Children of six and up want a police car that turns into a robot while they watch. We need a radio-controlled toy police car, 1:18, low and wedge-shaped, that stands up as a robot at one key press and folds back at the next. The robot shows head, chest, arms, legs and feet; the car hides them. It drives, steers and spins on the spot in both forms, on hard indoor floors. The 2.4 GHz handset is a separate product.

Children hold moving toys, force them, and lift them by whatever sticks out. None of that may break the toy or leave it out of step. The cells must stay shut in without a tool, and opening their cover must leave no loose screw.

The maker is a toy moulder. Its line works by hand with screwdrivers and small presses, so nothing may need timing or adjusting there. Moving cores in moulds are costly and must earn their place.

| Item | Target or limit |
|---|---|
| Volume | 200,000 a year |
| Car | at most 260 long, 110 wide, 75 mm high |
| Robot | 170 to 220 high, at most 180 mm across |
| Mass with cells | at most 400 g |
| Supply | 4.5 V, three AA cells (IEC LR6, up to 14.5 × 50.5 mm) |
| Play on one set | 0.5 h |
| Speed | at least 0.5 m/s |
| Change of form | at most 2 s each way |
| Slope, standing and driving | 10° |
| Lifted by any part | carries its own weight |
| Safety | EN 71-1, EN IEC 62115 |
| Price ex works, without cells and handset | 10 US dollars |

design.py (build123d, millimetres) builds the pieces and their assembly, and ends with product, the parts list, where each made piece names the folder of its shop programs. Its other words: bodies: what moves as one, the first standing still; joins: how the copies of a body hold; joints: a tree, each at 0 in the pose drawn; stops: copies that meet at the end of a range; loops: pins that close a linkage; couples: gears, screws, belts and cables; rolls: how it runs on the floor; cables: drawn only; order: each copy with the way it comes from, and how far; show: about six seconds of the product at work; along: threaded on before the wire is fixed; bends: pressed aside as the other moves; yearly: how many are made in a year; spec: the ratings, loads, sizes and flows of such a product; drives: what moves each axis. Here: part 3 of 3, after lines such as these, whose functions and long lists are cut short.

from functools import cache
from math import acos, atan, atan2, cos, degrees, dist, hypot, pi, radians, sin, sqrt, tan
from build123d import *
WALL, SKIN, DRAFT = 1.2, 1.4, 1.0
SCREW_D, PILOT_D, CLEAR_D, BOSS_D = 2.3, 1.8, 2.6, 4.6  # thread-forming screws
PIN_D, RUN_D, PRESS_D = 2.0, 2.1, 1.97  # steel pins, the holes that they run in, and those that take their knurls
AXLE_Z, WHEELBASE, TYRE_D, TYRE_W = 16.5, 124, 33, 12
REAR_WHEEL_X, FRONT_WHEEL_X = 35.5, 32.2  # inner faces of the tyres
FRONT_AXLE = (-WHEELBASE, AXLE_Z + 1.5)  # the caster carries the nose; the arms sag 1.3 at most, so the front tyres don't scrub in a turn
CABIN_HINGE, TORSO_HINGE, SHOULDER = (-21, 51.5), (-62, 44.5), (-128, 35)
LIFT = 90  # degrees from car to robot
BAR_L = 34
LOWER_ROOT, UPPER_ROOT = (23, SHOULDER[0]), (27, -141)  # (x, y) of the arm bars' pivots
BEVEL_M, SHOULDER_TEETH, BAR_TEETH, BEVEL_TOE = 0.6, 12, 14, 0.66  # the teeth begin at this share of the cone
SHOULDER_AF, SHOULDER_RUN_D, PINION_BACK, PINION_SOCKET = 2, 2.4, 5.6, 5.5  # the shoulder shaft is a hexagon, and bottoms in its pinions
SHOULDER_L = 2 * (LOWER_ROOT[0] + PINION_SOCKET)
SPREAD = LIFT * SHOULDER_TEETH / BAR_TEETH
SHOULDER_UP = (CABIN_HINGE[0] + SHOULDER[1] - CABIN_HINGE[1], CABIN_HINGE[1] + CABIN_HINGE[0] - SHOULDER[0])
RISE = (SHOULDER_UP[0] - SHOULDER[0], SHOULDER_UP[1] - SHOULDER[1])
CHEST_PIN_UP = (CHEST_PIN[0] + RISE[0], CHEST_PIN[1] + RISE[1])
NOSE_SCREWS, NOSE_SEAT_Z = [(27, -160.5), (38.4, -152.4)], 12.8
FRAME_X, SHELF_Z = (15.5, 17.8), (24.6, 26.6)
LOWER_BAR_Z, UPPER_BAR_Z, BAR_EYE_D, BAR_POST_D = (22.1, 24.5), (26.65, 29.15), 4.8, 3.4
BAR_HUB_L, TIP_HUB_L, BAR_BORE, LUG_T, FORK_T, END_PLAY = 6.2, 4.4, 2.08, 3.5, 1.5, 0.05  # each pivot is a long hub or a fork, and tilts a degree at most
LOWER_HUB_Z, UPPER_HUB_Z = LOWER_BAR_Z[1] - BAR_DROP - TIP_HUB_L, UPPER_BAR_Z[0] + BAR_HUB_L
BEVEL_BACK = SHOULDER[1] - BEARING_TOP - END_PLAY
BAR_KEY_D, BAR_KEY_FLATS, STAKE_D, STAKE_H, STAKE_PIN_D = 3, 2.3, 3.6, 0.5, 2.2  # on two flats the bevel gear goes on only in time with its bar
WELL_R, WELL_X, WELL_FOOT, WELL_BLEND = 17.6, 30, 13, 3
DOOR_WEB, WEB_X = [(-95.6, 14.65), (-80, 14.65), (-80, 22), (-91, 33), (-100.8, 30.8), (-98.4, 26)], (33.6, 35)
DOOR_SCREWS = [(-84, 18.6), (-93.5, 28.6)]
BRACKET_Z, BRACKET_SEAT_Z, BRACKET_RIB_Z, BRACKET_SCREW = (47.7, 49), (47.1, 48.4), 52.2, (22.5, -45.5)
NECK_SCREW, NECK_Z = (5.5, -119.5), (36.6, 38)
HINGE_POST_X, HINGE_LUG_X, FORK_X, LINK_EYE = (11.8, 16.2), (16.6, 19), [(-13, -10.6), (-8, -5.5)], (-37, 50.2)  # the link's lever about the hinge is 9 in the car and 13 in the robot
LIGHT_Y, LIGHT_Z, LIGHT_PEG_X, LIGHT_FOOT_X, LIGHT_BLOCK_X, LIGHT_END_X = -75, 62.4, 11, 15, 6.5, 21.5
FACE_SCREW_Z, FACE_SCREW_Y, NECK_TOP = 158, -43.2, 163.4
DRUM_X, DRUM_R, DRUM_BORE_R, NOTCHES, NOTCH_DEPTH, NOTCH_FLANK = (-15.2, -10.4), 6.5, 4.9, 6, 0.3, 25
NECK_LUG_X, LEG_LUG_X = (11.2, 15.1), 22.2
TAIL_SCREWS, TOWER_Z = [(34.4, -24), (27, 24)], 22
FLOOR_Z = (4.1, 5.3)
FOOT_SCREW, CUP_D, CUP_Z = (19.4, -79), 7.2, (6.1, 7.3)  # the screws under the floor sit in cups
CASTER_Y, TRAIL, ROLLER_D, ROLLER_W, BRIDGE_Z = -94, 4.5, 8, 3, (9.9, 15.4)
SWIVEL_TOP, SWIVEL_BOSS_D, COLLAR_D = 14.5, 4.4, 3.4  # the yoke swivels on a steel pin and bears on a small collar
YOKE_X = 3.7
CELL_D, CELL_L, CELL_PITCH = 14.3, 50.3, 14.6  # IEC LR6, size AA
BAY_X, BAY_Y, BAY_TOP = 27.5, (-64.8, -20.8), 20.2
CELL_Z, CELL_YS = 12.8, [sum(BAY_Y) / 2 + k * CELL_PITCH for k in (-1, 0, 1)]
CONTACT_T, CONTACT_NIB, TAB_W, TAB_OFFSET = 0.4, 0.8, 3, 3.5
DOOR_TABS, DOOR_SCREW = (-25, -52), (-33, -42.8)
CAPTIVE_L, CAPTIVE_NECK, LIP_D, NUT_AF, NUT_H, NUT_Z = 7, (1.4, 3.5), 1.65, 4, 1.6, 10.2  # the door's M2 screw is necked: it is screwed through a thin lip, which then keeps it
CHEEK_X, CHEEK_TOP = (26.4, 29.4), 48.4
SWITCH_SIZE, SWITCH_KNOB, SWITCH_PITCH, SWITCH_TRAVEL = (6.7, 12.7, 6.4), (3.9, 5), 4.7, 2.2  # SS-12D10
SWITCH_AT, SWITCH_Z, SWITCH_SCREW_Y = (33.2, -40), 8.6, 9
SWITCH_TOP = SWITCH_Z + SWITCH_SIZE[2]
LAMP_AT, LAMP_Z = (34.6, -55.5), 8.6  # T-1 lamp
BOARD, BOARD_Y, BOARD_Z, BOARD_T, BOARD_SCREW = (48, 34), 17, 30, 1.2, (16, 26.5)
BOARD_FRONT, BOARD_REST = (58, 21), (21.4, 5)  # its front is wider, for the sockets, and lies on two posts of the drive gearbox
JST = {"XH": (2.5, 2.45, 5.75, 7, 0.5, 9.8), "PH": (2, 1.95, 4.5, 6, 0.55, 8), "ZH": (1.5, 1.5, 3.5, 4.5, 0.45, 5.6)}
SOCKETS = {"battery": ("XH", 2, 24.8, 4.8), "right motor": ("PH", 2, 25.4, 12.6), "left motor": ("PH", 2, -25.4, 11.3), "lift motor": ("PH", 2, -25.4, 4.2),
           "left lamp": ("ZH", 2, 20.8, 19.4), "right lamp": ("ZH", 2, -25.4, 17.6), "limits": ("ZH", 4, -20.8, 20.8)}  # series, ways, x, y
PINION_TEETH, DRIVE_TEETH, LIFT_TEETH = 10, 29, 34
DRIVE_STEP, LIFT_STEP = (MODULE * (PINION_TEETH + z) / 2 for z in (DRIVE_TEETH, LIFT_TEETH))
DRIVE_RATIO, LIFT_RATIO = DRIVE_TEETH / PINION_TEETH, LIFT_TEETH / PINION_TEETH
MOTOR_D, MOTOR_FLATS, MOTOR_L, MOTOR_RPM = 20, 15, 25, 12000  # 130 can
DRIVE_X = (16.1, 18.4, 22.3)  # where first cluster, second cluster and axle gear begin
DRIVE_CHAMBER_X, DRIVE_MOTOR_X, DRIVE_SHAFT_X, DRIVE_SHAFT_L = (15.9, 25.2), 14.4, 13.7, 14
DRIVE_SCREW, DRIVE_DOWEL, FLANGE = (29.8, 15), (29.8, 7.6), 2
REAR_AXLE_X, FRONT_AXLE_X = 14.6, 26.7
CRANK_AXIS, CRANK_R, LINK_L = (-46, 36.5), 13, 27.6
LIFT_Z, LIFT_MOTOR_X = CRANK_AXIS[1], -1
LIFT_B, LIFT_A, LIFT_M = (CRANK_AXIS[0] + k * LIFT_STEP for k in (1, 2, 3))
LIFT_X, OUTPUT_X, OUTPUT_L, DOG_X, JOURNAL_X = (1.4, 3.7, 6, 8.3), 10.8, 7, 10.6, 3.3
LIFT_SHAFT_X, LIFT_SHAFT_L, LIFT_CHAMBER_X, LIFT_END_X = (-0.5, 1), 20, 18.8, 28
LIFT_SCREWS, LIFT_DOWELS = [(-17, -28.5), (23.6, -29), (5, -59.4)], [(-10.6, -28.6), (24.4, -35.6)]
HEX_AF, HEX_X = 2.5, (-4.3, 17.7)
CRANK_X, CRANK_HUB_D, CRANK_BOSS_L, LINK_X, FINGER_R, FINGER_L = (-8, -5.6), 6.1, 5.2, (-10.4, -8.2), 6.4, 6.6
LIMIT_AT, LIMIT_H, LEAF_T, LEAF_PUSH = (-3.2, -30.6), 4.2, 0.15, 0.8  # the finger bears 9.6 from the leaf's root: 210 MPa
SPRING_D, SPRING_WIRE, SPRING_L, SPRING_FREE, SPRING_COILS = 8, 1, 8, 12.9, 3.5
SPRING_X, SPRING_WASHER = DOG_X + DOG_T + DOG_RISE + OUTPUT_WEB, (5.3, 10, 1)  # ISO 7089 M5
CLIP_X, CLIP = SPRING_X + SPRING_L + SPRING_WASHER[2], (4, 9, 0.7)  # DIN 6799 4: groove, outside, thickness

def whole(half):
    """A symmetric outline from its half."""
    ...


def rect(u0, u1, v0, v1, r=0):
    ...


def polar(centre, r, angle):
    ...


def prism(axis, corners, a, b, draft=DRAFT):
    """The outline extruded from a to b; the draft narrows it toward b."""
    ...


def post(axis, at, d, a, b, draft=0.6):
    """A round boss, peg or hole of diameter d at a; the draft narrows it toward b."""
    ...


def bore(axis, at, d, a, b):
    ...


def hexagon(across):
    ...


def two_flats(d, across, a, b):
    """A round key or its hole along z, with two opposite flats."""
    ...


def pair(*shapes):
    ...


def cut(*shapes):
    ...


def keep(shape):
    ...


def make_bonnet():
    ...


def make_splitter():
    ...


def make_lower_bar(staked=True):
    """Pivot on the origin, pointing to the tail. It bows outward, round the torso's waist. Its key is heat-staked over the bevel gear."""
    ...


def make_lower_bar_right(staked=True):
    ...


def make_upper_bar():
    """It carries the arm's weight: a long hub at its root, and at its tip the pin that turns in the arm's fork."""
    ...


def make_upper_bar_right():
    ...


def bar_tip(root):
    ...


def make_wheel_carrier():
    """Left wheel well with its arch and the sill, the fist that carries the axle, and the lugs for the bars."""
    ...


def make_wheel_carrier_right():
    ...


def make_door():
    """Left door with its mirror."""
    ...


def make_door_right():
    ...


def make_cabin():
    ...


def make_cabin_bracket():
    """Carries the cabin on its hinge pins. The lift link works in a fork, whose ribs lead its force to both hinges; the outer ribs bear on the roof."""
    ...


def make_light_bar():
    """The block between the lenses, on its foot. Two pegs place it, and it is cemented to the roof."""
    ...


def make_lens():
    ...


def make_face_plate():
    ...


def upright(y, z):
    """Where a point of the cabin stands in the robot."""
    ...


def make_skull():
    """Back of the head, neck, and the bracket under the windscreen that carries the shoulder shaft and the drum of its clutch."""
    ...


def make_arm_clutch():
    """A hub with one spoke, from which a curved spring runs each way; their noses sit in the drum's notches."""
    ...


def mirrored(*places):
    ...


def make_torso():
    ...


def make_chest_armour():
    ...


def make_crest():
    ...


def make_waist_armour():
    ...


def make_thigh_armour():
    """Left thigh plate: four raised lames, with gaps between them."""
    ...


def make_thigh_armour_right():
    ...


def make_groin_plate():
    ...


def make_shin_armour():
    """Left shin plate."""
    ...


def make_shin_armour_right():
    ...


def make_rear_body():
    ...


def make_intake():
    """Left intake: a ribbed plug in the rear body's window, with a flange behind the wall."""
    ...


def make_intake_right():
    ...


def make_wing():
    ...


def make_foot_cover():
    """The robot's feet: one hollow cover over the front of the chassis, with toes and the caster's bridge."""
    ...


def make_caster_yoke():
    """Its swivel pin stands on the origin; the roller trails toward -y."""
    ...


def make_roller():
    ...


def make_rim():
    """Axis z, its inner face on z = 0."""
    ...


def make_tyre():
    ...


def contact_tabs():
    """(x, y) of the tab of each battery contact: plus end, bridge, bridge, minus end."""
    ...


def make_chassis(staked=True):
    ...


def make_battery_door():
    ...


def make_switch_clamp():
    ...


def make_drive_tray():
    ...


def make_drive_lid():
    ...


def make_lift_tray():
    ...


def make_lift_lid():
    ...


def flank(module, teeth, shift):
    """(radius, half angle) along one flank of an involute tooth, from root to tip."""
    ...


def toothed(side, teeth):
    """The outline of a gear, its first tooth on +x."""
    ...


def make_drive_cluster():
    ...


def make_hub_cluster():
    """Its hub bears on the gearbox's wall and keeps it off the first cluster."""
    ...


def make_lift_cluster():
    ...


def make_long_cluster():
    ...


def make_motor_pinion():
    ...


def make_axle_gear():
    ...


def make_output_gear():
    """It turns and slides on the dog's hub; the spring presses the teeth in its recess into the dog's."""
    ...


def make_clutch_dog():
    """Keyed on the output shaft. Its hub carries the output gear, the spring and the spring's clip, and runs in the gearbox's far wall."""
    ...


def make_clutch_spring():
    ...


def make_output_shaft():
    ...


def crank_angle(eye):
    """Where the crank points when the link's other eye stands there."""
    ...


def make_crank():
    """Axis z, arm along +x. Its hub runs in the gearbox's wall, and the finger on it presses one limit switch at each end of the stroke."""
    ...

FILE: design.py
def make_lift_link():
    with BuildPart() as link:
        with BuildSketch():
            with Locations((LINK_L / 2, 0)):
                SlotCenterToCenter(LINK_L, 5)
            with Locations((0, 0), (LINK_L, 0)):
                Circle(RUN_D / 2, mode=Mode.SUBTRACT)
        extrude(amount=LINK_X[1] - LINK_X[0])
    return link.part


def bevel(teeth, mate, back):
    """A straight bevel gear, its cone's apex on the origin and its back at z = back."""
    r, h = BEVEL_M * teeth / 2, BEVEL_M * mate / 2
    cone = atan(r / h)
    side = []
    for virtual, angle in flank(BEVEL_M, teeth / cos(cone), -0.06):
        over = virtual - r / cos(cone)
        side.append(((r + over * cos(cone)) * h / (h - over * sin(cone)), angle / cos(cone)))
    shape, tip = toothed(side, teeth), r + 0.9 * BEVEL_M * cos(cone)
    teeth_body = Solid.make_loft([shape.scale(z / h, about=(0, 0, 0)).moved(Pos(0, 0, z)) for z in (BEVEL_TOE * h, back)], ruled=True)
    return teeth_body & bore("z", (0, 0), 2 * tip, 0, back + 1)


def make_shoulder_pinion():
    with BuildPart() as gear:
        add([bevel(SHOULDER_TEETH, BAR_TEETH, PINION_BACK), bore("z", (0, 0), 4.4, PINION_BACK, PINION_SOCKET + 1)])
        cut(prism("z", hexagon(SHOULDER_AF - 0.08), 2, PINION_SOCKET, 0))
    return gear.part


def make_bar_bevel():
    with BuildPart() as gear:
        add(bevel(BAR_TEETH, SHOULDER_TEETH, BEVEL_BACK))
        cut(two_flats(BAR_KEY_D + 0.06, BAR_KEY_FLATS + 0.06, 2, 7))
    return gear.part


# ---------------------------------------------------------------- pins and axles


def wire_pin(length, head=0.0):
    """2 mm wire from z = 0 to the length, with its ends broken; a head stands below z = 0."""
    # The knurls that hold these pins are rolled on but not drawn
    r = PIN_D / 2
    start = [(0, -head), (1.6, -head), (1.8, -head + 0.2), (1.8, 0), (r, 0)] if head else [(0, 0), (r - 0.2, 0), (r, 0.2)]
    with BuildPart() as pin:
        with BuildSketch(Plane.XZ):
            Polygon(*start, (r, length - 0.2), (r - 0.2, length), (0, length), align=None)
        revolve(axis=Axis.Z)
    return pin.part


def make_arm_pin():
    """Knurled at its tip."""
    return wire_pin(BAR_HUB_L + 2 * END_PLAY + LUG_T, 0.7)


def make_short_pin():
    """Knurled in its middle."""
    return wire_pin(UPPER_BAR_Z[1] - UPPER_BAR_Z[0] + 2 * (END_PLAY + FORK_T))


def make_long_pin():
    """Knurled at its tip."""
    return wire_pin(7.6, 0.7)


def make_chest_pin():
    """Knurled under its head."""
    return wire_pin(9, 0.7)


def make_front_axle():
    return wire_pin(FRONT_WHEEL_X + 8.6 - FRONT_AXLE_X, 0.7)


def make_rear_axle():
    return wire_pin(REAR_WHEEL_X + 8.6 - REAR_AXLE_X)


def make_shoulder_shaft():
    with BuildPart() as shaft:
        add(prism("z", hexagon(SHOULDER_AF), 0, SHOULDER_L, 0))
    return shaft.part


def make_receiver():
    (wide, deep), (front, step) = BOARD, BOARD_FRONT
    with BuildPart() as board:
        with BuildSketch():
            Rectangle(wide, deep)
            with Locations((0, (step - deep) / 2)):
                Rectangle(front, step)
            fillet(vertices(), 1.5)
            with Locations(*((x, y - BOARD_Y) for x, y in mirrored(BOARD_SCREW))):
                Circle(2.7 / 2, mode=Mode.SUBTRACT)
        extrude(amount=BOARD_T)
    return board.part


# ---------------------------------------------------------------- bought parts


def turned(*profile):
    with BuildPart() as part:
        with BuildSketch(Plane.XZ):
            Polygon(*profile, align=None)
        revolve(axis=Axis.Z)
    return part.part


def tapping_screw(length):
    with BuildPart() as screw:
        add(turned((0, -length), (0.25, -length), (SCREW_D / 2, 1.84 - length), (SCREW_D / 2, 0), (2.2, 0), (2.2, 1.1), (1.45, 1.91), (0, 1.91)))
        cut(prism("z", rect(-1.1, 1.1, -0.25, 0.25), 1, 2, 0), prism("z", rect(-0.25, 0.25, -1.1, 1.1), 1, 2, 0))
    return screw.part


def washer(hole, d, thick):
    return turned(*((r, z) for r, z, _ in rect(hole / 2, d / 2, 0, thick)))


def make_spring_clip():
    groove, outside, thick = CLIP
    with BuildPart() as clip:
        add(washer(groove, outside, thick))
        cut(prism("z", whole([(0.42 * groove, 0), (0.42 * groove, 2), (2.6, outside)]), 0, thick, 0).rotate(Axis.Z, -90))
    return clip.part


def make_door_screw():
    neck, long = CAPTIVE_NECK
    with BuildPart() as screw:
        add(turned((0, -CAPTIVE_L), (0.75, -CAPTIVE_L), (1, 0.25 - CAPTIVE_L), (1, -long), (neck / 2, -long), (neck / 2, 0), (2, 0), (2, 1), (1.3, 1.6), (0, 1.6)))
        cut(prism("z", rect(-1, 1, -0.22, 0.22), 0.8, 2, 0), prism("z", rect(-0.22, 0.22, -1, 1), 0.8, 2, 0))
    return screw.part


def make_door_nut():
    with BuildPart() as nut:
        add(prism("z", hexagon(NUT_AF), 0, NUT_H, 0))
        keep(turned((1, 0), (2, 0), (2.4, 0.3), (2.4, NUT_H - 0.3), (2, NUT_H), (1, NUT_H)))
    return nut.part


def pin_row(series, ways):
    return [((k - (ways - 1) / 2) * JST[series][0], 0) for k in range(ways)]


def housing(series, ways, wall):
    """A connector's outline about its row of pins, wall inside the socket's."""
    _, end, wide, _, offset, _ = JST[series]
    half = pin_row(series, ways)[-1][0] + end - wall
    return rect(-half, half, wall - wide / 2 - offset, wide / 2 - offset - wall)


def make_socket(series, ways):
    """The slot in one wall takes the plug's key. Its solder tails are left off"""
    high = JST[series][3]
    with BuildPart() as socket:
        add(prism("z", housing(series, ways, 0), 0, high, 0))
        cut(prism("z", housing(series, ways, 0.45), 1.5, high, 0), prism("z", rect(-0.6, 0.6, 0, 3), 1.5, high, 0))
        add([bore("z", at, 0.6, 1.5, high - 1) for at in pin_row(series, ways)])
    return socket.part


def make_plug(series, ways):
    """Its contacts grip the socket's pins."""
    _, _, wide, high, offset, mated = JST[series]
    with BuildPart() as plug:
        add([prism("z", housing(series, ways, 0.5), 1.5, mated, 0), prism("z", housing(series, ways, 0.05), mated - 0.8, mated, 0)])
        add(prism("z", rect(-0.5, 0.5, 0, wide / 2 - offset - 0.05), 2, mated, 0))
        cut(*(bore("z", at, 0.58, 1.5, high - 0.8) for at in pin_row(series, ways)))
    return plug.part


def make_motor_can():
    """130 motor, its front face on z = 0."""
    with BuildPart() as can:
        add(bore("z", (0, 0), MOTOR_D, -MOTOR_L, 0))
        keep(prism("z", rect(-11, 11, -MOTOR_FLATS / 2, MOTOR_FLATS / 2), -26, 1, 0))
        add([bore("z", (0, 0), 10, -MOTOR_L - 2, -MOTOR_L), bore("z", (0, 0), 6, 0, 1.6)])
        cut(bore("z", (0, 0), 2.06, -MOTOR_L, 2), bore("z", (0, 0), 12.4, -19, -3))
    return can.part


def make_motor_rotor():
    return turned((0, -MOTOR_L + 0.1), (1, -MOTOR_L + 0.1), (1, -18.9), (6, -18.9), (6, -3.1), (1, -3.1), (1, 9.5), (0, 9.5))


def make_cell():
    r = CELL_D / 2
    return turned((0, 0), (r - 0.4, 0), (r, 0.5), (r, 48.6), (r - 0.4, 49.1), (2.55, 49.1), (2.55, CELL_L), (0, CELL_L))


def make_lamp():
    with BuildPart() as lamp:
        add(turned((0, 0), (1.9, 0), (1.9, 1), (1.5, 1), (1.5, 3.66), (1.1, 4.7), (0.15, 5.16), (0, 5.16)))
        add(pair(prism("z", rect(1, 1.5, -0.25, 0.25), -4, 0, 0)))
    return lamp.part


def contact(nibs, coils):
    """A battery contact on its tab, facing -x: a nib for a cell's plus, a conical spring for its minus."""
    ys, t = [*nibs, *coils], CONTACT_T / 2
    gap = 2 * contact_tabs()[0][0] - CONTACT_T - CELL_L - CONTACT_NIB
    with BuildPart() as plate:
        add(prism("x", rect(min(ys) - 5, max(ys) + 5, CELL_Z - 5, BAY_TOP, 1), -t, t, 0))
        add(prism("x", rect(-TAB_W / 2, TAB_W / 2, BAY_TOP - 1, BAY_TOP + 4), -t, t, 0))
        for y in nibs:
            add(post("x", (y, CELL_Z), 5, -t, -t - CONTACT_NIB, 40))
        for y in coils:
            add(post("x", (y, CELL_Z), 8, -t, -t - gap, 28) - post("x", (y, CELL_Z), 6.8, -t, -t - gap, 28))
    return plate.part


def make_switch_body():
    """SS-12D10, its face on z = 0 and its slider downward."""
    wide, deep, high = SWITCH_SIZE
    knob = SWITCH_KNOB[0] / 2 + 0.05
    with BuildPart() as body:
        add(prism("z", rect(-wide / 2, wide / 2, -deep / 2, deep / 2), 0, high, 0))
        add([prism("z", rect(-0.4, 0.4, k * SWITCH_PITCH - 0.65, k * SWITCH_PITCH + 0.65), high, high + 5.5, 0) for k in (-1, 0, 1)])
        cut(prism("z", rect(-knob, knob, -knob - SWITCH_TRAVEL / 2, knob + SWITCH_TRAVEL / 2), 0, 2.6, 0))
    return body.part


def make_switch_slider():
    """At "off"."""
    knob, long = SWITCH_KNOB[0] / 2, SWITCH_KNOB[1]
    with BuildPart() as slider:
        add(prism("z", rect(-knob, knob, SWITCH_TRAVEL / 2 - knob, SWITCH_TRAVEL / 2 + knob), -long, 2.55, 0))
    return slider.part


def make_limit_base():
    """Leaf switch, standing on z = 0 about its peg hole, with two solder tags."""
    with BuildPart() as base:
        add(prism("z", rect(-2.2, 2.2, -3, 3), 0, LIMIT_H, 0))
        add([prism("z", rect(x - 0.6, x + 0.6, 3, 5.5), 2, 2.3, 0) for x in (-1.2, 1.2)])
        cut(bore("z", (0, 0), 2, 0, 3.2))
    return base.part


def make_limit_leaf():
    z = (FINGER_R - 0.9) * sin(radians((crank_angle(LINK_EYE) - crank_angle(upright(*LINK_EYE))) / 2)) + 0.9 - FLANGE - LEAF_PUSH
    with BuildPart() as leaf:
        add(prism("z", rect(-1.2, 1.2, CRANK_AXIS[0] - LIMIT_AT[1] - 3.4, -3), z, z + LEAF_T, 0))
    return leaf.part


# ---------------------------------------------------------------- the robot, standing


def across(x, y, z, turn=0, way=1):
    """Puts a piece's z axis along +x (way 1) or -x, and turns its x axis that far from +y toward +z."""
    return Plane((x, y, z), x_dir=(0, cos(radians(turn)), sin(radians(turn))), z_dir=(way, 0, 0)).location


def facing(at, way):
    """Puts a piece's z axis along a direction."""
    return Plane(at, z_dir=way).location


def meshed(turn, teeth, toward, mate):
    """How far to turn a gear that lies in that direction from one that is turned so far."""
    return toward + 180 + 180 / mate - (turn - toward) * teeth / mate


def swung(root, side):
    return Pos(side * root[0], root[1]) * Rot(0, 0, -side * SPREAD)


def xyz(place, *point):
    return [round(c, 3) for c in (place * Pos(*point)).position]


UP, DOWN, LEFT, RIGHT, FORE, AFT = [0, 0, 1], [0, 0, -1], [1, 0, 0], [-1, 0, 0], [0, -1, 0], [0, 1, 0]
SIDES = (1, -1)
ON_CABIN = Pos(0, *CABIN_HINGE) * Rot(-LIFT, 0, 0) * Pos(0, -CABIN_HINGE[0], -CABIN_HINGE[1])
ON_CHEST = Pos(0, *RISE)
ON_ARM = {s: ON_CHEST * Pos(s * BAR_L * sin(radians(SPREAD)), BAR_L * (cos(radians(SPREAD)) - 1)) for s in SIDES}
ON_TRAIN = {1: Pos(), -1: Rot(0, 0, 180)}
ON_CASTER = Pos(0, CASTER_Y)
EYE_UP = upright(*LINK_EYE)
CRANK_UP = crank_angle(EYE_UP)
CRANK_PIN = polar(CRANK_AXIS, CRANK_R, CRANK_UP)
LINK_UP = degrees(atan2(EYE_UP[1] - CRANK_PIN[1], EYE_UP[0] - CRANK_PIN[0]))
DRIVE_TURNS = [0]  # motor pinion, first cluster, second cluster, axle gear
for toward in (180, 180, 0):
    DRIVE_TURNS.append(meshed(DRIVE_TURNS[-1], PINION_TEETH, toward, DRIVE_TEETH))
LIFT_TURNS = [meshed(CRANK_UP, LIFT_TEETH, 0, PINION_TEETH)]  # from the long cluster back to the motor pinion
for toward in (0, 180, 0, 0):
    LIFT_TURNS.append(meshed(LIFT_TURNS[-1], LIFT_TEETH, toward, PINION_TEETH))
SHOULDER_TURN = 180 / SHOULDER_TEETH - 90
WHEELS = [*(across(s * REAR_WHEEL_X, 0, AXLE_Z, 90, s) for s in SIDES), *(ON_ARM[s] * across(s * FRONT_WHEEL_X, *FRONT_AXLE, 90, s) for s in SIDES)]
MOTORS = [*(ON_TRAIN[s] * across(DRIVE_MOTOR_X, DRIVE_STEP, AXLE_Z, 90) for s in SIDES), across(LIFT_MOTOR_X, LIFT_M, LIFT_Z)]
LIMITS = [Pos(*LIMIT_AT, LIFT_Z + FLANGE), Pos(*LIMIT_AT, LIFT_Z - FLANGE) * Rot(0, 180, 0)]
ON_SOCKET = {name: Pos(x, y, BOARD_Z + BOARD_T) * Rot(0, 0, 90 if x > 0 else -90) for name, (_, _, x, y) in SOCKETS.items()}
MOTOR_LEADS, LAMP_LEADS = ("left motor", "right motor", "lift motor"), ("left lamp", "right lamp")
CELL_X = contact_tabs()[0][0] - CONTACT_T / 2 - CONTACT_NIB - CELL_L

if __name__ == "__main__":
    rim, tyre, can, rotor, pinion, drive_cluster, lift_cluster = make_rim(), make_tyre(), make_motor_can(), make_motor_rotor(), make_motor_pinion(), make_drive_cluster(), make_lift_cluster()
    axle_gear, rear_axle, front_axle, arm_pin, long_pin = make_axle_gear(), make_rear_axle(), make_front_axle(), make_arm_pin(), make_long_pin()
    short_pin, bar_bevel, shoulder_pinion, lens, cell, lamp = make_short_pin(), make_bar_bevel(), make_shoulder_pinion(), make_lens(), make_cell(), make_lamp()
    short_screw, long_screw, drive_shaft, lift_shaft = tapping_screw(6), tapping_screw(10), wire_pin(DRIVE_SHAFT_L), wire_pin(LIFT_SHAFT_L)
    chest_pin, hub_cluster, limit_base, limit_leaf = make_chest_pin(), make_hub_cluster(), make_limit_base(), make_limit_leaf()
    motor_socket, motor_plug, lamp_socket, lamp_plug = (make(*SOCKETS[name][:2]) for name in ("left motor", "left lamp") for make in (make_socket, make_plug))
    tabs = contact_tabs()
    assembly = Compound(children=[
        Pos() * make_chassis(),  # Chassis-1
        Pos() * make_battery_door(),  # Battery door-1
        Pos() * make_foot_cover(),  # Foot cover-1
        Pos() * make_rear_body(),  # Rear body-1
        Pos() * make_intake(),  # Left intake-1
        Pos() * make_intake_right(),  # Right intake-1
        Pos() * make_wing(),  # Wing-1
        ON_CASTER * make_caster_yoke(),  # Caster yoke-1
        ON_CASTER * across(0, -TRAIL, ROLLER_D / 2) * make_roller(),  # Roller-1
        *[place * rim for place in WHEELS],  # Rim
        *[place * tyre for place in WHEELS],  # Tyre
        *[ON_TRAIN[s] * across(REAR_AXLE_X, 0, AXLE_Z) * rear_axle for s in SIDES],  # Rear axle
        *[ON_ARM[s] * across(s * FRONT_AXLE_X, *FRONT_AXLE, 0, s) * front_axle for s in SIDES],  # Front axle
        Pos() * make_drive_tray(),  # Drive gearbox tray-1
        Pos() * make_drive_lid(),  # Drive gearbox lid-1
        *[place * can for place in MOTORS],  # Motor can
        *[place * rotor for place in MOTORS],  # Motor rotor
        *[ON_TRAIN[s] * across(DRIVE_X[0], DRIVE_STEP, AXLE_Z, DRIVE_TURNS[0]) * pinion for s in SIDES],  # Motor pinion
        across(LIFT_X[0], LIFT_M, LIFT_Z, LIFT_TURNS[4]) * pinion,  # Motor pinion-3
        *[ON_TRAIN[s] * across(DRIVE_X[0], 0, AXLE_Z, DRIVE_TURNS[1]) * drive_cluster for s in SIDES],  # Drive cluster
        *[ON_TRAIN[s] * across(DRIVE_X[1], -DRIVE_STEP, AXLE_Z, DRIVE_TURNS[2]) * hub_cluster for s in SIDES],  # Hub cluster
        *[ON_TRAIN[s] * across(DRIVE_X[2], 0, AXLE_Z, DRIVE_TURNS[3]) * axle_gear for s in SIDES],  # Axle gear
        *[ON_TRAIN[s] * across(DRIVE_SHAFT_X, -DRIVE_STEP, AXLE_Z) * drive_shaft for s in SIDES],  # Drive gear shaft
        Pos() * make_lift_tray(),  # Lift gearbox tray-1
        Pos() * make_lift_lid(),  # Lift gearbox lid-1
        *[across(LIFT_X[k], (LIFT_A, LIFT_B)[k % 2], LIFT_Z, LIFT_TURNS[3 - k]) * lift_cluster for k in range(3)],  # Lift cluster
        across(LIFT_X[3], LIFT_B, LIFT_Z, LIFT_TURNS[0]) * make_long_cluster(),  # Long cluster-1
        *[across(x, y, LIFT_Z) * lift_shaft for x, y in zip(LIFT_SHAFT_X, (LIFT_A, LIFT_B))],  # Lift gear shaft
        across(OUTPUT_X, *CRANK_AXIS, CRANK_UP) * make_output_gear(),  # Output gear-1
        across(DOG_X, *CRANK_AXIS, CRANK_UP) * make_clutch_dog(),  # Clutch dog-1
        across(SPRING_X, *CRANK_AXIS) * make_clutch_spring(),  # Clutch spring-1
        across(SPRING_X + SPRING_L, *CRANK_AXIS) * washer(*SPRING_WASHER),  # Spring washer-1
        across(CLIP_X, *CRANK_AXIS, -90) * make_spring_clip(),  # Spring clip-1
        across(HEX_X[0], *CRANK_AXIS, CRANK_UP) * make_output_shaft(),  # Output shaft-1
        across(CRANK_X[0], *CRANK_AXIS, CRANK_UP) * make_crank(),  # Crank-1
        across(LINK_X[0], *CRANK_PIN, LINK_UP) * make_lift_link(),  # Lift link-1
        *[place * limit_base for place in LIMITS],  # Limit switch
        *[place * limit_leaf for place in LIMITS],  # Limit leaf
        Pos(0, BOARD_Y, BOARD_Z) * make_receiver(),  # Receiver-1
        ON_SOCKET["battery"] * make_socket(*SOCKETS["battery"][:2]),  # Battery socket-1
        ON_SOCKET["battery"] * make_plug(*SOCKETS["battery"][:2]),  # Battery plug-1
        *[ON_SOCKET[name] * motor_socket for name in MOTOR_LEADS],  # Motor socket
        *[ON_SOCKET[name] * motor_plug for name in MOTOR_LEADS],  # Motor plug
        *[ON_SOCKET[name] * lamp_socket for name in LAMP_LEADS],  # Lamp socket
        *[ON_SOCKET[name] * lamp_plug for name in LAMP_LEADS],  # Lamp plug
        ON_SOCKET["limits"] * make_socket(*SOCKETS["limits"][:2]),  # Limit socket-1
        ON_SOCKET["limits"] * make_plug(*SOCKETS["limits"][:2]),  # Limit plug-1
        Pos(*SWITCH_AT, SWITCH_Z) * make_switch_body(),  # Power switch-1
        Pos(*SWITCH_AT, SWITCH_Z) * make_switch_slider(),  # Switch slider-1
        Pos(*SWITCH_AT, SWITCH_TOP) * make_switch_clamp(),  # Switch clamp-1
        *[facing((*at, LAMP_Z + 1), DOWN) * lamp for at in mirrored(LAMP_AT)],  # Floor lamp
        *[across(way * CELL_X, y, CELL_Z, 0, way) * cell for y, way in zip(CELL_YS, (1, -1, 1))],  # Cell
        Pos(*tabs[0]) * contact([-TAB_OFFSET], []),  # Plus contact-1
        Pos(*tabs[1]) * Rot(0, 0, 180) * contact([-CELL_PITCH / 2], [CELL_PITCH / 2]),  # Right bridge contact-1
        Pos(*tabs[2]) * contact([CELL_PITCH / 2], [-CELL_PITCH / 2]),  # Left bridge contact-1
        Pos(*tabs[3]) * Rot(0, 0, 180) * contact([], [0]),  # Minus contact-1
        Pos() * make_torso(),  # Torso-1
        Pos() * make_chest_armour(),  # Chest armour-1
        Pos() * make_crest(),  # Crest-1
        Pos() * make_waist_armour(),  # Waist armour-1
        Pos() * make_groin_plate(),  # Groin plate-1
        Pos() * make_thigh_armour(),  # Left thigh armour-1
        Pos() * make_thigh_armour_right(),  # Right thigh armour-1
        Pos() * make_shin_armour(),  # Left shin armour-1
        Pos() * make_shin_armour_right(),  # Right shin armour-1
        ON_CABIN * make_cabin(),  # Cabin-1
        ON_CABIN * make_cabin_bracket(),  # Cabin bracket-1
        ON_CABIN * make_light_bar(),  # Light bar-1
        ON_CABIN * lens,  # Red lens-1
        ON_CABIN * Pos(0, 2 * LIGHT_Y) * Rot(0, 0, 180) * lens,  # Blue lens-1
        Pos() * make_skull(),  # Skull-1
        Pos() * make_face_plate(),  # Face plate-1

        across(DRUM_X[0] + 0.2, *SHOULDER_UP, SHOULDER_TURN) * make_arm_clutch(),  # Arm clutch-1
        across(-SHOULDER_L / 2, *SHOULDER_UP, SHOULDER_TURN) * make_shoulder_shaft(),  # Shoulder shaft-1
        *[across(s * LOWER_ROOT[0], *SHOULDER_UP, SHOULDER_TURN, s) * shoulder_pinion for s in SIDES],  # Shoulder pinion
        ON_CHEST * make_bonnet(),  # Bonnet-1
        ON_CHEST * make_splitter(),  # Splitter-1
        ON_CHEST * swung(LOWER_ROOT, 1) * make_lower_bar(),  # Left lower bar-1
        ON_CHEST * swung(LOWER_ROOT, -1) * make_lower_bar_right(),  # Right lower bar-1
        *[ON_CHEST * swung(LOWER_ROOT, s) * Pos(0, 0, SHOULDER[1]) * Rot(180, 0, 0) * bar_bevel for s in SIDES],  # Bar bevel
        ON_CHEST * swung(UPPER_ROOT, 1) * make_upper_bar(),  # Left upper bar-1
        ON_CHEST * swung(UPPER_ROOT, -1) * make_upper_bar_right(),  # Right upper bar-1
        ON_ARM[1] * make_wheel_carrier(),  # Left wheel carrier-1
        ON_ARM[-1] * make_wheel_carrier_right(),  # Right wheel carrier-1
        ON_ARM[1] * make_door(),  # Left door-1
        ON_ARM[-1] * make_door_right(),  # Right door-1
        *[ON_CHEST * facing((s * UPPER_ROOT[0], UPPER_ROOT[1], UPPER_HUB_Z + END_PLAY), DOWN) * arm_pin for s in SIDES],  # Arm pin
        *[ON_ARM[s] * facing((s * UPPER_ROOT[0], bar_tip(UPPER_ROOT)[1], UPPER_BAR_Z[1] + END_PLAY + FORK_T), DOWN) * short_pin for s in SIDES],  # Short pin
        *[across(s * (CHEEK_X[1] - 0.2), *TORSO_HINGE, 0, -s) * long_pin for s in SIDES],  # Long pin
        *[across(s * (HINGE_LUG_X[1] + 0.2), *CABIN_HINGE, 0, -s) * long_pin for s in SIDES],  # Long pin
        across(LINK_X[0] - 0.15, *CRANK_PIN) * long_pin,  # Long pin-5
        across(FORK_X[1][1] + 0.05, *EYE_UP, 0, -1) * long_pin,  # Long pin-6
        ON_CASTER * across(-YOKE_X, -TRAIL, ROLLER_D / 2) * long_pin,  # Long pin-7
        ON_CASTER * facing((0, 0, SWIVEL_TOP), DOWN) * long_pin,  # Long pin-8
        *[ON_ARM[s] * facing((s * LOWER_ROOT[0], bar_tip(LOWER_ROOT)[1], LOWER_HUB_Z + TIP_HUB_L + END_PLAY), DOWN) * long_pin for s in SIDES],  # Long pin
        *[across(s * (NECK_LUG_X[0] + 0.05), *CHEST_PIN_UP, 0, s) * chest_pin for s in SIDES],  # Chest pin
        *[facing((*at, AXLE_Z + FLANGE), UP) * long_screw for at in mirrored(DRIVE_SCREW, (DRIVE_SCREW[0], -DRIVE_SCREW[1]))],  # Long screw
        *[facing((*at, LIFT_Z + FLANGE), UP) * long_screw for at in LIFT_SCREWS],  # Long screw
        *[facing((*at, TOWER_Z - 1.6), DOWN) * long_screw for at in mirrored(*TAIL_SCREWS)],  # Long screw
        *[facing((*at, BOARD_Z + BOARD_T), UP) * short_screw for at in mirrored(BOARD_SCREW)],  # Screw
        *[facing((SWITCH_AT[0], SWITCH_AT[1] + s * SWITCH_SCREW_Y, SWITCH_TOP + SKIN), UP) * short_screw for s in SIDES],  # Screw
        *[facing((*at, CUP_Z[0]), DOWN) * short_screw for at in mirrored(FOOT_SCREW)],  # Screw
        facing((*DOOR_SCREW, CUP_Z[0]), DOWN) * make_door_screw(),  # Door screw-1
        Pos(*DOOR_SCREW, NUT_Z) * make_door_nut(),  # Door nut-1
        *[ON_CABIN * facing((*at, BRACKET_SEAT_Z[0]), DOWN) * short_screw for at in mirrored(BRACKET_SCREW)],  # Screw
        *[ON_CABIN * facing((*at, NECK_Z[0]), DOWN) * short_screw for at in mirrored(NECK_SCREW)],  # Screw
        facing((0, FACE_SCREW_Y, FACE_SCREW_Z), AFT) * short_screw,  # Screw-11
        *[ON_CHEST * facing((*at, NOSE_SEAT_Z), DOWN) * short_screw for at in mirrored(*NOSE_SCREWS)],  # Screw
        *[ON_ARM[s] * across(s * WEB_X[0], *at, 0, -s) * short_screw for s in SIDES for at in DOOR_SCREWS],  # Screw
    ])

WHITE, BLACK, BLUE, SKY, SILVER, NATURAL = "white plastic", "#17171a plastic", "#1a78cf plastic", "#389fe6 paint", "silver paint", "#ece9df plastic"
ABS, POM, WIRE = "ABS", "acetal (POM)", "cold-heading steel C10C"
MOTOR = "brushed DC motor, size 130, 4.5 V, 12000 rpm, 1.5 A stall, with 100 nF suppressor"
SWITCH = "slide switch SS-12D10, 3 A"


def made(material, finish, *names, **more):
    return {name: {"folder": name.lower().replace(" ", "_"), "material": material, "finish": finish, **more} for name in names}


def copies(name, *numbers):
    return [f"{name}-{n}" for n in numbers]


pieces = {
    **made(ABS, BLACK, "Chassis", set=True),
    **made(ABS, BLACK, "Battery door", "Foot cover", "Left intake", "Right intake", "Wing", "Torso", "Cabin bracket", "Skull", "Face plate", "Splitter"),
    **made(ABS, WHITE, "Rear body", "Cabin", "Light bar", "Left wheel carrier", "Right wheel carrier"),
    **made(ABS, BLUE, "Chest armour", "Waist armour", "Left shin armour", "Right shin armour"),
    **made(ABS, SKY, "Bonnet", "Left door", "Right door", inside=WHITE),
    **made(ABS, SILVER, "Crest", "Groin plate", "Left thigh armour", "Right thigh armour"),
    **made(ABS, "chrome", "Rim"),  # vacuum-metallised and lacquered, not plated
    **made(ABS, NATURAL, "Drive gearbox tray", "Drive gearbox lid", "Lift gearbox tray", "Lift gearbox lid", "Switch clamp"),
    **made(POM, WHITE, "Caster yoke", "Roller", "Motor pinion", "Drive cluster", "Hub cluster", "Axle gear", "Lift cluster", "Long cluster", "Output gear", "Clutch dog", "Crank", "Shoulder pinion", "Bar bevel"),
    **made(POM, BLACK, "Lift link"),
    **made("zinc alloy ZP5 (Zamak 5)", "#17171a paint", "Left upper bar", "Right upper bar"),  # die-cast: lifted by a door's rear end, the toy puts up to 106 MPa in them
    **made(POM, BLACK, "Left lower bar", "Right lower bar", set=True),
    **made(POM, BLACK, "Arm clutch", flexible=True),
    **made("PS", "#d3203a plastic", "Red lens", folder="lens"),
    **made("PS", "#2aa0e6 plastic", "Blue lens", folder="lens"),
    **made("rubber NR", "black rubber", "Tyre"),
    **made(WIRE, "nickel", "Arm pin", "Short pin", "Long pin", "Chest pin", "Front axle", "Rear axle"),
    **made("free-cutting steel 11SMnPb30", "nickel", "Output shaft", "Shoulder shaft"),
    **made("spring steel", "steel", "Clutch spring"),
    **made("FR4", "green", "Receiver"),
    "Motor can": {"bought": MOTOR, "finish": "zinc steel", "material": "steel", "grams": 12},
    "Motor rotor": {"bought": MOTOR, "finish": "steel", "material": "steel", "grams": 5},
    "Drive gear shaft": {"bought": f"ISO2338 2x{DRIVE_SHAFT_L}"},
    "Lift gear shaft": {"bought": f"ISO2338 2x{LIFT_SHAFT_L}"},
    "Spring washer": {"bought": "ISO7089 M5"},
    "Screw": {"bought": "TAPPING 2.3x6"},
    "Long screw": {"bought": "TAPPING 2.3x10"},
    "Spring clip": {"bought": "DIN6799 4"},
    "Door screw": {"bought": "captive pan-head screw, cross recess, M2 x 7 with a 1.4 neck", "finish": "zinc steel", "material": "steel", "grams": 0.3,
                   "threads": [{"male": True, "d": 2, "pitch": 0.4, "from": [0, 0, -CAPTIVE_NECK[1]], "to": [0, 0, -CAPTIVE_L]}]},
    "Door nut": {"bought": "ISO4032 M2"},
    "Cell": {"bought": "CELL AA", "grams": 23},
    "Floor lamp": {"bought": "LED 3", "finish": "#3d6bff plastic"},
    "Plus contact": {"bought": "AA battery contact, plus plate with solder tab", "finish": "nickel", "material": "steel", "grams": 0.4},
    "Minus contact": {"bought": "AA battery contact, conical spring with solder tab", "finish": "nickel", "material": "steel", "grams": 0.6},
    **{f"{side} bridge contact": {"bought": f"AA battery contact, double, plate and conical spring, {side.lower()} hand", "finish": "nickel", "material": "steel", "grams": 1.1} for side in ("Left", "Right")},
    **{f"{use} {half}": {"bought": f"JST {series} {kind}, {ways} ways", "finish": WHITE, "material": "PA6", "grams": 0.1}
       for use, name in (("Battery", "battery"), ("Motor", "left motor"), ("Lamp", "left lamp"), ("Limit", "limits")) for series, ways in [SOCKETS[name][:2]]
       for half, kind in (("socket", "top-entry header"), ("plug", "crimp housing with contacts"))},
    "Power switch": {"bought": SWITCH, "finish": "nickel", "material": "steel", "grams": 1},
    "Switch slider": {"bought": SWITCH, "finish": "black plastic", "material": POM, "grams": 0.1},
    "Limit switch": {"bought": "leaf switch, normally open, 12 V 0.1 A", "finish": "black plastic", "material": ABS, "grams": 0.2},
    "Limit leaf": {"bought": "leaf switch, normally open, 12 V 0.1 A", "finish": "brass", "material": "phosphor bronze", "grams": 0.05, "flexible": True},
}

armour = ["Chest armour-1", "Crest-1", "Waist armour-1", "Groin plate-1", "Left thigh armour-1", "Right thigh armour-1", "Left shin armour-1", "Right shin armour-1"]
sockets, plugs = ([f"Battery {half}-1", *copies(f"Motor {half}", 1, 2, 3), *copies(f"Lamp {half}", 1, 2), f"Limit {half}-1"] for half in ("socket", "plug"))
bodies = {
    "chassis": ["Chassis-1"],
    "switch": ["Switch slider-1"],
    "caster": ["Caster yoke-1", *copies("Long pin", 7, 8)],
    "roller": ["Roller-1"],
    # Both clutches are listed as engaged: overloaded, the shoulder shaft turns in the neck, and the output gear on its dog
    "cabin": ["Cabin-1", "Cabin bracket-1", "Light bar-1", "Red lens-1", "Blue lens-1", "Skull-1", "Face plate-1", "Shoulder shaft-1", "Arm clutch-1", "Long pin-6",
              *copies("Shoulder pinion", 1, 2), *copies("Screw", 7, 8, 9, 10, 11)],
    "chest": ["Splitter-1", "Bonnet-1", *copies("Arm pin", 1, 2), *copies("Screw", 12, 13, 14, 15)],
    "torso": ["Torso-1", *armour, *copies("Long pin", 1, 2), *copies("Chest pin", 1, 2)],
    "crank": ["Crank-1", "Output shaft-1", "Output gear-1", "Clutch dog-1", "Clutch spring-1", "Spring washer-1", "Spring clip-1", "Long pin-5"],
    "link": ["Lift link-1"],
    "lift gear 4": ["Long cluster-1"],
    **{f"lift gear {n}": [f"Lift cluster-{n}"] for n in (1, 2, 3)},
    "lift rotor": ["Motor rotor-3", "Motor pinion-3"],
}


def hinge(name, on, at, axis=LEFT, moves=None, **more):
    return {"name": name, "type": "hinge", "on": on, "moves": moves or name, "at": list(at), "axis": axis, **more}


def gears(follows, drive, ratio, *between):
    return {"follows": follows, "drive": drive, "ratio": ratio, "between": list(between)}


def pressed(first, *others):
    return [[first, other, "press"] for other in others]


def glued(first, *others):
    return [[first, other, "glue"] for other in others]


def put(way, travel, *names):
    return {"put": list(names), "from": way, "travel": travel}


def group(name, first, *steps):
    return {"group": name, "steps": [{"put": first}, *steps]}


joints = [
    hinge("lift", "chassis", (0, *CABIN_HINGE), moves="cabin", range=[0, LIFT]),  # 0 is the robot, 90 the car
    hinge("chest", "cabin", (0, *SHOULDER_UP)),
    hinge("torso", "chassis", (0, *TORSO_HINGE)),
    hinge("crank", "chassis", (CRANK_X[1], *CRANK_AXIS)),
    hinge("link", "crank", (LINK_X[1], *CRANK_PIN)),
    *(hinge(f"lift gear {k + 1}", "chassis", (LIFT_X[k], (LIFT_A, LIFT_B)[k % 2], LIFT_Z)) for k in range(4)),
    hinge("lift rotor", "chassis", (LIFT_MOTOR_X, LIFT_M, LIFT_Z)),
    hinge("caster", "chassis", (0, CASTER_Y, BRIDGE_Z[0]), UP),
    hinge("roller", "caster", (0, CASTER_Y - TRAIL, ROLLER_D / 2)),
    {"name": "switch", "type": "slide", "on": "chassis", "moves": "switch", "at": [*SWITCH_AT, SWITCH_Z], "axis": FORE, "range": [0, SWITCH_TRAVEL], "holds_by": ["Switch slider-1", "Power switch-1"]},
]
loops = [{"between": ["torso", "chest"], "at": [0, *CHEST_PIN_UP], "axis": LEFT}, {"between": ["link", "cabin"], "at": [LINK_X[1], *EYE_UP], "axis": LEFT}]
couples = [
    gears("lift gear 4", "crank", -LIFT_RATIO, "Long cluster-1", "Output gear-1"),
    gears("lift gear 3", "lift gear 4", -LIFT_RATIO, "Lift cluster-3", "Long cluster-1"),
    gears("lift gear 2", "lift gear 3", -LIFT_RATIO, "Lift cluster-2", "Lift cluster-3"),
    gears("lift gear 1", "lift gear 2", -LIFT_RATIO, "Lift cluster-1", "Lift cluster-2"),
    gears("lift rotor", "lift gear 1", -LIFT_RATIO, "Motor pinion-3", "Lift cluster-1"),
]
joins = [
    *pressed("Chassis-1", "Plus contact-1", "Minus contact-1", "Left bridge contact-1", "Right bridge contact-1"),  # barbs on their tabs bite into the slots
    *glued("Chassis-1", *copies("Floor lamp", 1, 2)),
    *glued("Torso-1", *armour),  # solvent cement, as on all ABS and PS trim; lamps and limit switches are set in hot-melt
    *glued("Lift gearbox lid-1", "Limit switch-1"),
    *glued("Lift gearbox tray-1", "Limit switch-2"),
    *glued("Rear body-1", "Left intake-1", "Right intake-1", "Wing-1"),
    *glued("Light bar-1", "Cabin-1", "Red lens-1", "Blue lens-1"),
    *pressed("Torso-1", *copies("Long pin", 1, 2), *copies("Chest pin", 1, 2)),
    *pressed("Shoulder shaft-1", *copies("Shoulder pinion", 1, 2)),
    *pressed("Lift gearbox lid-1", *copies("Long pin", 3, 4)),
    *pressed("Crank-1", "Output shaft-1", "Long pin-5"),
    *pressed("Cabin bracket-1", "Long pin-6"),
    *pressed("Splitter-1", *copies("Arm pin", 1, 2)),
    *pressed("Caster yoke-1", *copies("Long pin", 7, 8)),
    ["Chassis-1", "Door nut-1", "stake"],
    ["Clutch dog-1", "Spring clip-1", "snap"],
    *(["Receiver-1", socket, "solder"] for socket in sockets),
    *([socket, plug, "press"] for socket, plug in zip(sockets, plugs)),
    *([f"Motor rotor-{n}", f"Motor pinion-{n}", "press"] for n in (1, 2, 3)),
    *([f"Rim-{n}", f"Tyre-{n}", "snap"] for n in (1, 2, 3, 4)),  # the tyre is stretched over the rim's lugs
]
drive_steps, bar_steps, arm_steps, wheel_steps = [], [], [], []
for n, (s, side) in enumerate(zip(SIDES, ("left", "right")), 1):
    Side, out, inward = side.title(), [s, 0, 0], [-s, 0, 0]
    first, second, lower, upper, carrier = f"Drive cluster-{n}", f"Hub cluster-{n}", f"{Side} lower bar-1", f"{Side} upper bar-1", f"{Side} wheel carrier-1"
    door_screws = copies("Screw", 14 + 2 * n, 15 + 2 * n)
    bodies |= {
        f"{side} wheel": [f"Rim-{n}", f"Tyre-{n}", f"Rear axle-{n}", f"Axle gear-{n}"],
        f"{side} gear 2": [second],
        f"{side} gear 1": [first],
        f"{side} rotor": [f"Motor rotor-{n}", f"Motor pinion-{n}"],
        f"{side} lower bar": [lower, f"Bar bevel-{n}"],
        f"{side} upper bar": [upper, f"Short pin-{n}"],
        f"{side} arm": [carrier, f"{Side} door-1", f"Long pin-{8 + n}", *door_screws],
        f"{side} front wheel": [f"Rim-{n + 2}", f"Tyre-{n + 2}", f"Front axle-{n}"],
    }
    joints += [
        hinge(f"{side} wheel", "chassis", (s * (REAR_WHEEL_X + TYRE_W / 2), 0, AXLE_Z)),
        *(hinge(f"{side} {name}", "chassis", (s * DRIVE_X[1], s * k * DRIVE_STEP, AXLE_Z)) for name, k in (("gear 2", -1), ("gear 1", 0), ("rotor", 1))),
        hinge(f"{side} lower bar", "chest", xyz(ON_CHEST, s * LOWER_ROOT[0], LOWER_ROOT[1], SHELF_Z[1]), UP),
        hinge(f"{side} upper bar", "chest", xyz(ON_CHEST, s * UPPER_ROOT[0], UPPER_ROOT[1], UPPER_BAR_Z[1]), UP),
        hinge(f"{side} arm", f"{side} lower bar", xyz(ON_ARM[s], s * LOWER_ROOT[0], bar_tip(LOWER_ROOT)[1], LOWER_HUB_Z + TIP_HUB_L / 2), UP),
        hinge(f"{side} front wheel", f"{side} arm", xyz(ON_ARM[s], s * WELL_X, *FRONT_AXLE)),
    ]
    loops.append({"between": [f"{side} upper bar", f"{side} arm"], "at": xyz(ON_ARM[s], s * UPPER_ROOT[0], bar_tip(UPPER_ROOT)[1], UPPER_BAR_Z[1]), "axis": UP})
    couples += [
        gears(f"{side} gear 2", f"{side} wheel", -DRIVE_RATIO, second, f"Axle gear-{n}"),
        gears(f"{side} gear 1", f"{side} gear 2", -DRIVE_RATIO, first, second),
        gears(f"{side} rotor", f"{side} gear 1", -DRIVE_RATIO, f"Motor pinion-{n}", first),
        gears(f"{side} lower bar", "chest", -s * SHOULDER_TEETH / BAR_TEETH, f"Bar bevel-{n}", f"Shoulder pinion-{n}"),
    ]
    joins += [*pressed(f"Rear axle-{n}", f"Axle gear-{n}", f"Rim-{n}"), *pressed(f"Front axle-{n}", f"Rim-{n + 2}"),
              *pressed(carrier, f"Long pin-{8 + n}"), *pressed(upper, f"Short pin-{n}"), [lower, f"Bar bevel-{n}", "stake"]]
    drive_steps += [
        group(f"{side} axle", [f"Rear axle-{n}"], put(inward, 12, f"Axle gear-{n}")),
        group(f"{side} train", [f"Motor can-{n}", f"Motor rotor-{n}"], put(out, 8, f"Motor pinion-{n}"), put(out, 8, first), put(out, 8, second), put(out, 16, f"Drive gear shaft-{n}"), put(out, 12, f"@{side} axle")),
        put(UP, 30, f"@{side} train")]
    bar_steps += [put(UP, 6, f"Bar bevel-{n}"), put(DOWN, 14, lower), put(out, 12, upper), put(UP, 12, f"Arm pin-{n}")]
    arm_steps += [
        group(f"{side} front wheel", [f"Rim-{n + 2}"], put(inward, 14, f"Tyre-{n + 2}")),
        group(f"{side} arm", [carrier], put(out, 12, f"{Side} door-1"), put(inward, 10, *door_screws), put(inward, 18, f"Front axle-{n}"), put(out, 16, f"@{side} front wheel")),
        put(out, 20, f"@{side} arm"), put(UP, 12, f"Long pin-{8 + n}"), put(UP, 8, f"Short pin-{n}")]
    wheel_steps += [group(f"{side} wheel", [f"Rim-{n}"], put(inward, 14, f"Tyre-{n}")), put(out, 16, f"@{side} wheel")]

# To reach the receiver, the wiring and both gearboxes: take the cabin's two screws out of its bracket, and the rear body's four from below.
order = [
    {"put": ["Chassis-1"]},
    put(DOWN, 24, "Plus contact-1", "Minus contact-1", "Left bridge contact-1", "Right bridge contact-1"),
    put(UP, 20, *copies("Floor lamp", 1, 2)), put(UP, 20, "Door nut-1"),
    put(UP, 24, "Power switch-1", "Switch slider-1"), put(UP, 20, "Switch clamp-1"), put(UP, 20, *copies("Screw", 3, 4)),
    put(UP, 30, "Drive gearbox tray-1"), *drive_steps, put(UP, 20, "Drive gearbox lid-1"), put(UP, 20, *copies("Long screw", 1, 2, 3, 4)),
    group("clutch", ["Clutch dog-1"], put(LEFT, 20, "Output gear-1"), put(LEFT, 16, "Clutch spring-1"), put(LEFT, 8, "Spring washer-1"), put(UP, 8, "Spring clip-1"),
          put(RIGHT, 10, "Output shaft-1"), put(RIGHT, 12, "Crank-1")),
    group("lift train", ["Motor can-3", "Motor rotor-3"], put(LEFT, 10, "Motor pinion-3"), *(put(LEFT, 10, name) for name in [*copies("Lift cluster", 1, 2, 3), "Long cluster-1"]),
          put(LEFT, 22, *copies("Lift gear shaft", 1, 2)), put(FORE, 16, "@clutch")),
    group("lift tray", ["Lift gearbox tray-1"], put(DOWN, 12, "Limit switch-2", "Limit leaf-2")),
    group("lift lid", ["Lift gearbox lid-1"], put(UP, 12, "Limit switch-1", "Limit leaf-1")),
    put(UP, 30, "@lift tray"), put(UP, 30, "@lift train"), put(UP, 24, "@lift lid"), put(UP, 20, *copies("Long screw", 5, 6, 7)),
    group("receiver", ["Receiver-1"], *(put(UP, 8, name) for name in sockets)),
    put(UP, 20, "@receiver"), put(UP, 10, *copies("Screw", 1, 2)), *(put(UP, 10, name) for name in plugs),
    put(UP, 12, "Cabin bracket-1"), put(LEFT, 9, "Long pin-3"), put(RIGHT, 9, "Long pin-4"),
    put(FORE, 30, "Lift link-1"), put(RIGHT, 8, "Long pin-5"), put(LEFT, 8, "Long pin-6"),
    group("rear body", ["Rear body-1"], *({"put": [f"{side} intake-1"], "path": [[-s * 3, 0, 0], [0, 0, -32]]} for s, side in zip(SIDES, ("Left", "Right"))), put(UP, 12, "Wing-1")),
    {"put": ["@rear body"], "path": [[0, 0, 9], [0, 1.4, 0], [0, 0, 80]]}, put(DOWN, 30, *copies("Long screw", 8, 9, 10, 11)),
    group("caster", ["Caster yoke-1"], put(DOWN, 10, "Roller-1"), put(RIGHT, 8, "Long pin-7")),
    group("feet", ["Foot cover-1"], put(DOWN, 8, "@caster"), put(UP, 10, "Long pin-8")),
    put(UP, 50, "@feet"), put(DOWN, 10, *copies("Screw", 5, 6)),
    group("light bar", ["Light bar-1"], put(LEFT, 6, "Red lens-1"), put(RIGHT, 6, "Blue lens-1")),
    group("head", ["Skull-1"], put(FORE, 10, "Face plate-1"), put(AFT, 16, "Screw-11"), put(RIGHT, 5, "Arm clutch-1")),
    group("cabin", ["Cabin-1"], put(AFT, 8, "@light bar"), put(FORE, 14, "@head"), put(FORE, 20, *copies("Screw", 9, 10))),
    {"put": ["@cabin"], "path": [[0, 3, 0], [0, 0, 40]]}, put(FORE, 12, *copies("Screw", 7, 8)),
    group("torso", ["Torso-1"], *(put(FORE, 8, name) for name in armour)),
    put(FORE, 30, "@torso"), put(LEFT, 10, "Long pin-1"), put(RIGHT, 10, "Long pin-2"),
    group("shoulders", ["Splitter-1"], *bar_steps),
    put(UP, 60, "@shoulders"), put(RIGHT, 10, "Chest pin-1"), put(LEFT, 10, "Chest pin-2"),
    put(RIGHT, 60, "Shoulder shaft-1"), put(LEFT, 10, "Shoulder pinion-1"), put(RIGHT, 10, "Shoulder pinion-2"),
    put(UP, 60, "Bonnet-1"), put(DOWN, 10, *copies("Screw", 12, 13, 14, 15)),
    *arm_steps, *wheel_steps,
    *(put(DOWN, 20, f"Cell-{n}") for n in (1, 2, 3)),
    {"put": ["Battery door-1"], "turn": {"at": [BAY_X + WALL, 0, FLOOR_Z[1]], "axis": FORE, "angle": 20}, "from": [-0.94, 0, -0.34], "travel": 10},
    put(DOWN, 10, "Door screw-1"),
]


def lead(colour, d, *corners):
    """A wire in the chassis, bent to BEND of its diameters at each corner."""
    points = [Vector(p) for p in corners]
    ways = [(b - a).normalized() for a, b in zip(points, points[1:])]
    through = [(points[0], ways[0])]
    for p, a, b in zip(points[1:], ways, ways[1:]):
        reach = BEND * d * tan(radians(a.get_angle(b)) / 2)
        through += [(p - a * reach, a), (p + b * reach, b)]
    through.append((points[-1], ways[-1]))
    return {"d": d, "finish": f"{colour} plastic", "through": [["chassis", [round(c, 2) for c in p], [round(c, 3) for c in way]] for p, way in through]}


def into(name, k, side=0, rise=3.1):
    """The last corners of a wire that comes down into way k of a plug; with side, it comes along x from so far off."""
    series, ways = SOCKETS[name][:2]
    x, y, z = xyz(ON_SOCKET[name], *pin_row(series, ways)[k], JST[series][-1])
    return *[(x + side, y, z + rise)] * bool(side), (x, y, z + rise), (x, y, z)


# Wiring. Nothing crosses a joint. Motors, switches, lamps and contacts come with their leads, and each lead ends in a keyed plug.
# 4.5 V, 1 A driving: three AA cells > power switch (cuts all drives) > XH plug (3 A) > receiver's 2 A resettable fuse, against a short
# > Q13, which blocks reversed cells > motor bridges and floor lamps; 26 AWG. Cells, leads and fuses have 0.6 ohm, so three stalled motors draw 2.7 A.
# 3.3 V, 30 mA: regulator on the receiver > radio. The controller takes 4.5 V through a filter, and runs down to 2 V, as starting motors pull used cells to 2.6.
# Right and left motor: bridges Q1-Q4 and Q9-Q12; lift motor: bridge Q5-Q8; low-threshold MOSFETs of 5 A or more on drain pads; PH plugs (2 A); 26 AWG pairs.
# Each bridge is fed through a resettable fuse of its own, F2 to F4: it holds 0.5 A, and cuts off a stalled motor's 1.5 A in a few seconds.
# The MOSFETs' body diodes take the motors' kick.
# Limit switches for car and robot: controller inputs, pulled up; one ZH plug; 30 AWG pairs. They close as the crank nears each end, and it coasts on to the stop.
# Floor lamps: 4.5 V through 100 ohms; ZH plugs; 30 AWG pairs. The controller's program and the handset are left out
POWER_D, SIGNAL_D, BEND = 0.9, 0.6, 3.1
TAB_Z, POLE_Z = BAY_TOP + 3.4, SWITCH_TOP + 5.5
MOTOR_TAG_X, MOTOR_TAG_Z = MOTOR_L - DRIVE_MOTOR_X - 1, AXLE_Z + (MOTOR_D + POWER_D) / 2
(plus_x, plus_y), _, _, (minus_x, minus_y) = contact_tabs()
switch_x, switch_y = SWITCH_AT
cables = [
    lead("red", POWER_D, (plus_x, plus_y, TAB_Z), (switch_x - 2, plus_y, TAB_Z), (switch_x, switch_y - SWITCH_PITCH, TAB_Z), (switch_x, switch_y - SWITCH_PITCH, POLE_Z)),
    lead("red", POWER_D, (*SWITCH_AT, POLE_Z), (*SWITCH_AT, 24), (29.4, -31, 26), (29.4, -22, 26), (25.4, -11, 44), *into("battery", 0)),
    lead("black", POWER_D, (minus_x, minus_y, TAB_Z), (-24, minus_y, TAB_Z), (-19, -22.6, TAB_Z), (23.4, -22.6, TAB_Z), (23.4, -12, 44), (21, -1, 44), *into("battery", 1)),
]
for k, colour in enumerate(("red", "black")):
    step = 2 * k - 1
    left_y, right_y, lift_z = DRIVE_STEP - step, -DRIVE_STEP - step, LIFT_Z + step
    lift_x, tag_x, tag_y = LIFT_MOTOR_X - MOTOR_L + 1.8, LIMIT_AT[0] + 1.2 * step, LIMIT_AT[1] + 4.4
    cables += [
        lead(colour, POWER_D, (-MOTOR_TAG_X, left_y, MOTOR_TAG_Z), (-31.4, left_y, MOTOR_TAG_Z), *into("left motor", k, -6)),
        lead(colour, POWER_D, (MOTOR_TAG_X, right_y, MOTOR_TAG_Z), (20.4 + 1.4 * k, right_y, MOTOR_TAG_Z), (20.4 + 1.4 * k, right_y, 42.3), *into("right motor", 1 - k, -9 + 2 * k)),
        lead(colour, POWER_D, (lift_x, LIFT_M + MOTOR_D / 2, lift_z), (lift_x, 0, lift_z), (-16 - 2 * k, 0, lift_z), *into("lift motor", k, 9.4 - 2 * k, 4.4)),
        lead(colour, SIGNAL_D, (tag_x, tag_y, LIFT_Z + FLANGE + 2.3), (tag_x, tag_y, 46), (tag_x, 2, 46), *into("limits", 1 - k, 6 + 2 * k, 2.2)),
        lead(colour, SIGNAL_D, (tag_x, tag_y, LIFT_Z - FLANGE - 2.3), (tag_x, tag_y, 26.4 - k), (-12, -22.6, 26.4 - k), (-29.4, -22.6, 26.4 - k), (-29.4, -0.9, 33 - k), (-14 + k, -0.9, 33 - k),
             (-14 + k, 6, 39), *into("limits", 3 - k, 5 + 2 * k, 2.2)),
    ]
    for s, name in zip(SIDES, LAMP_LEADS):
        x, z = s * LAMP_AT[0] + 1.25 * step, 29 - s * step / 2
        end = into(name, k, s * 32.8 - SOCKETS[name][2], 2.2)
        cables.append(lead(colour, SIGNAL_D, (x, LAMP_AT[1], LAMP_Z + 5), (x, LAMP_AT[1], z), (s * 31, -30, z), (s * 31, -20, z), (s * 32.8, 0, z), (*end[0][:2], z), *end))

product = {
    "name": "Transforming police car robot",
    "yearly": 200000,
    "pieces": pieces,
    "bodies": bodies,
    "joins": joins,
    "joints": joints,
    "stops": [{"joint": "lift", "at": LIFT, "between": ["Cabin-1", "Chassis-1"]}, {"joint": "lift", "at": 0, "between": ["Cabin-1", "Splitter-1"]}],
    "loops": loops,
    "couples": couples,
    "bends": [["Limit leaf-1", "Crank-1"], ["Limit leaf-2", "Crank-1"]],
    "rolls": {"along": FORE, "wheels": [["left wheel", "Tyre-1"], ["right wheel", "Tyre-2"], ["roller", "Roller-1"]]},
    # A 130 motor gives 0.9 mN m rated and 3 at stall; each spur stage passes 90%. The lift's figures are its clutch's, where the linkage gives least.
    "drives": [
        {"joint": "lift", "by": ["Motor can-3", "Motor rotor-3"], "rated": 0.2, "peak": 0.24, "speed": 90, "brake": False},
        {"joint": "left wheel", "by": ["Motor can-1", "Motor rotor-1"], "rated": 0.015, "peak": 0.04, "speed": round(6 * MOTOR_RPM / DRIVE_RATIO ** 3), "brake": False},
        {"joint": "right wheel", "by": ["Motor can-2", "Motor rotor-2"], "rated": 0.015, "peak": 0.04, "speed": round(6 * MOTOR_RPM / DRIVE_RATIO ** 3), "brake": False},
    ],
    "cables": cables,
    "order": order,
    "show": [
        {"move": {"switch": SWITCH_TRAVEL}, "seconds": 0.2},
        {"light": True, "seconds": 0.2},
        {"move": {"lift": LIFT}, "seconds": 1.5},
        {"move": {"roll": 150}, "seconds": 1.2},
        {"move": {"lift": 0}, "seconds": 1.5},
        {"move": {"roll": 0}, "seconds": 1.2},
    ],
    "spec": {"size": [160, 149, 192], "grams": 350, "volts": 4.5, "run_hours": 0.5},
}
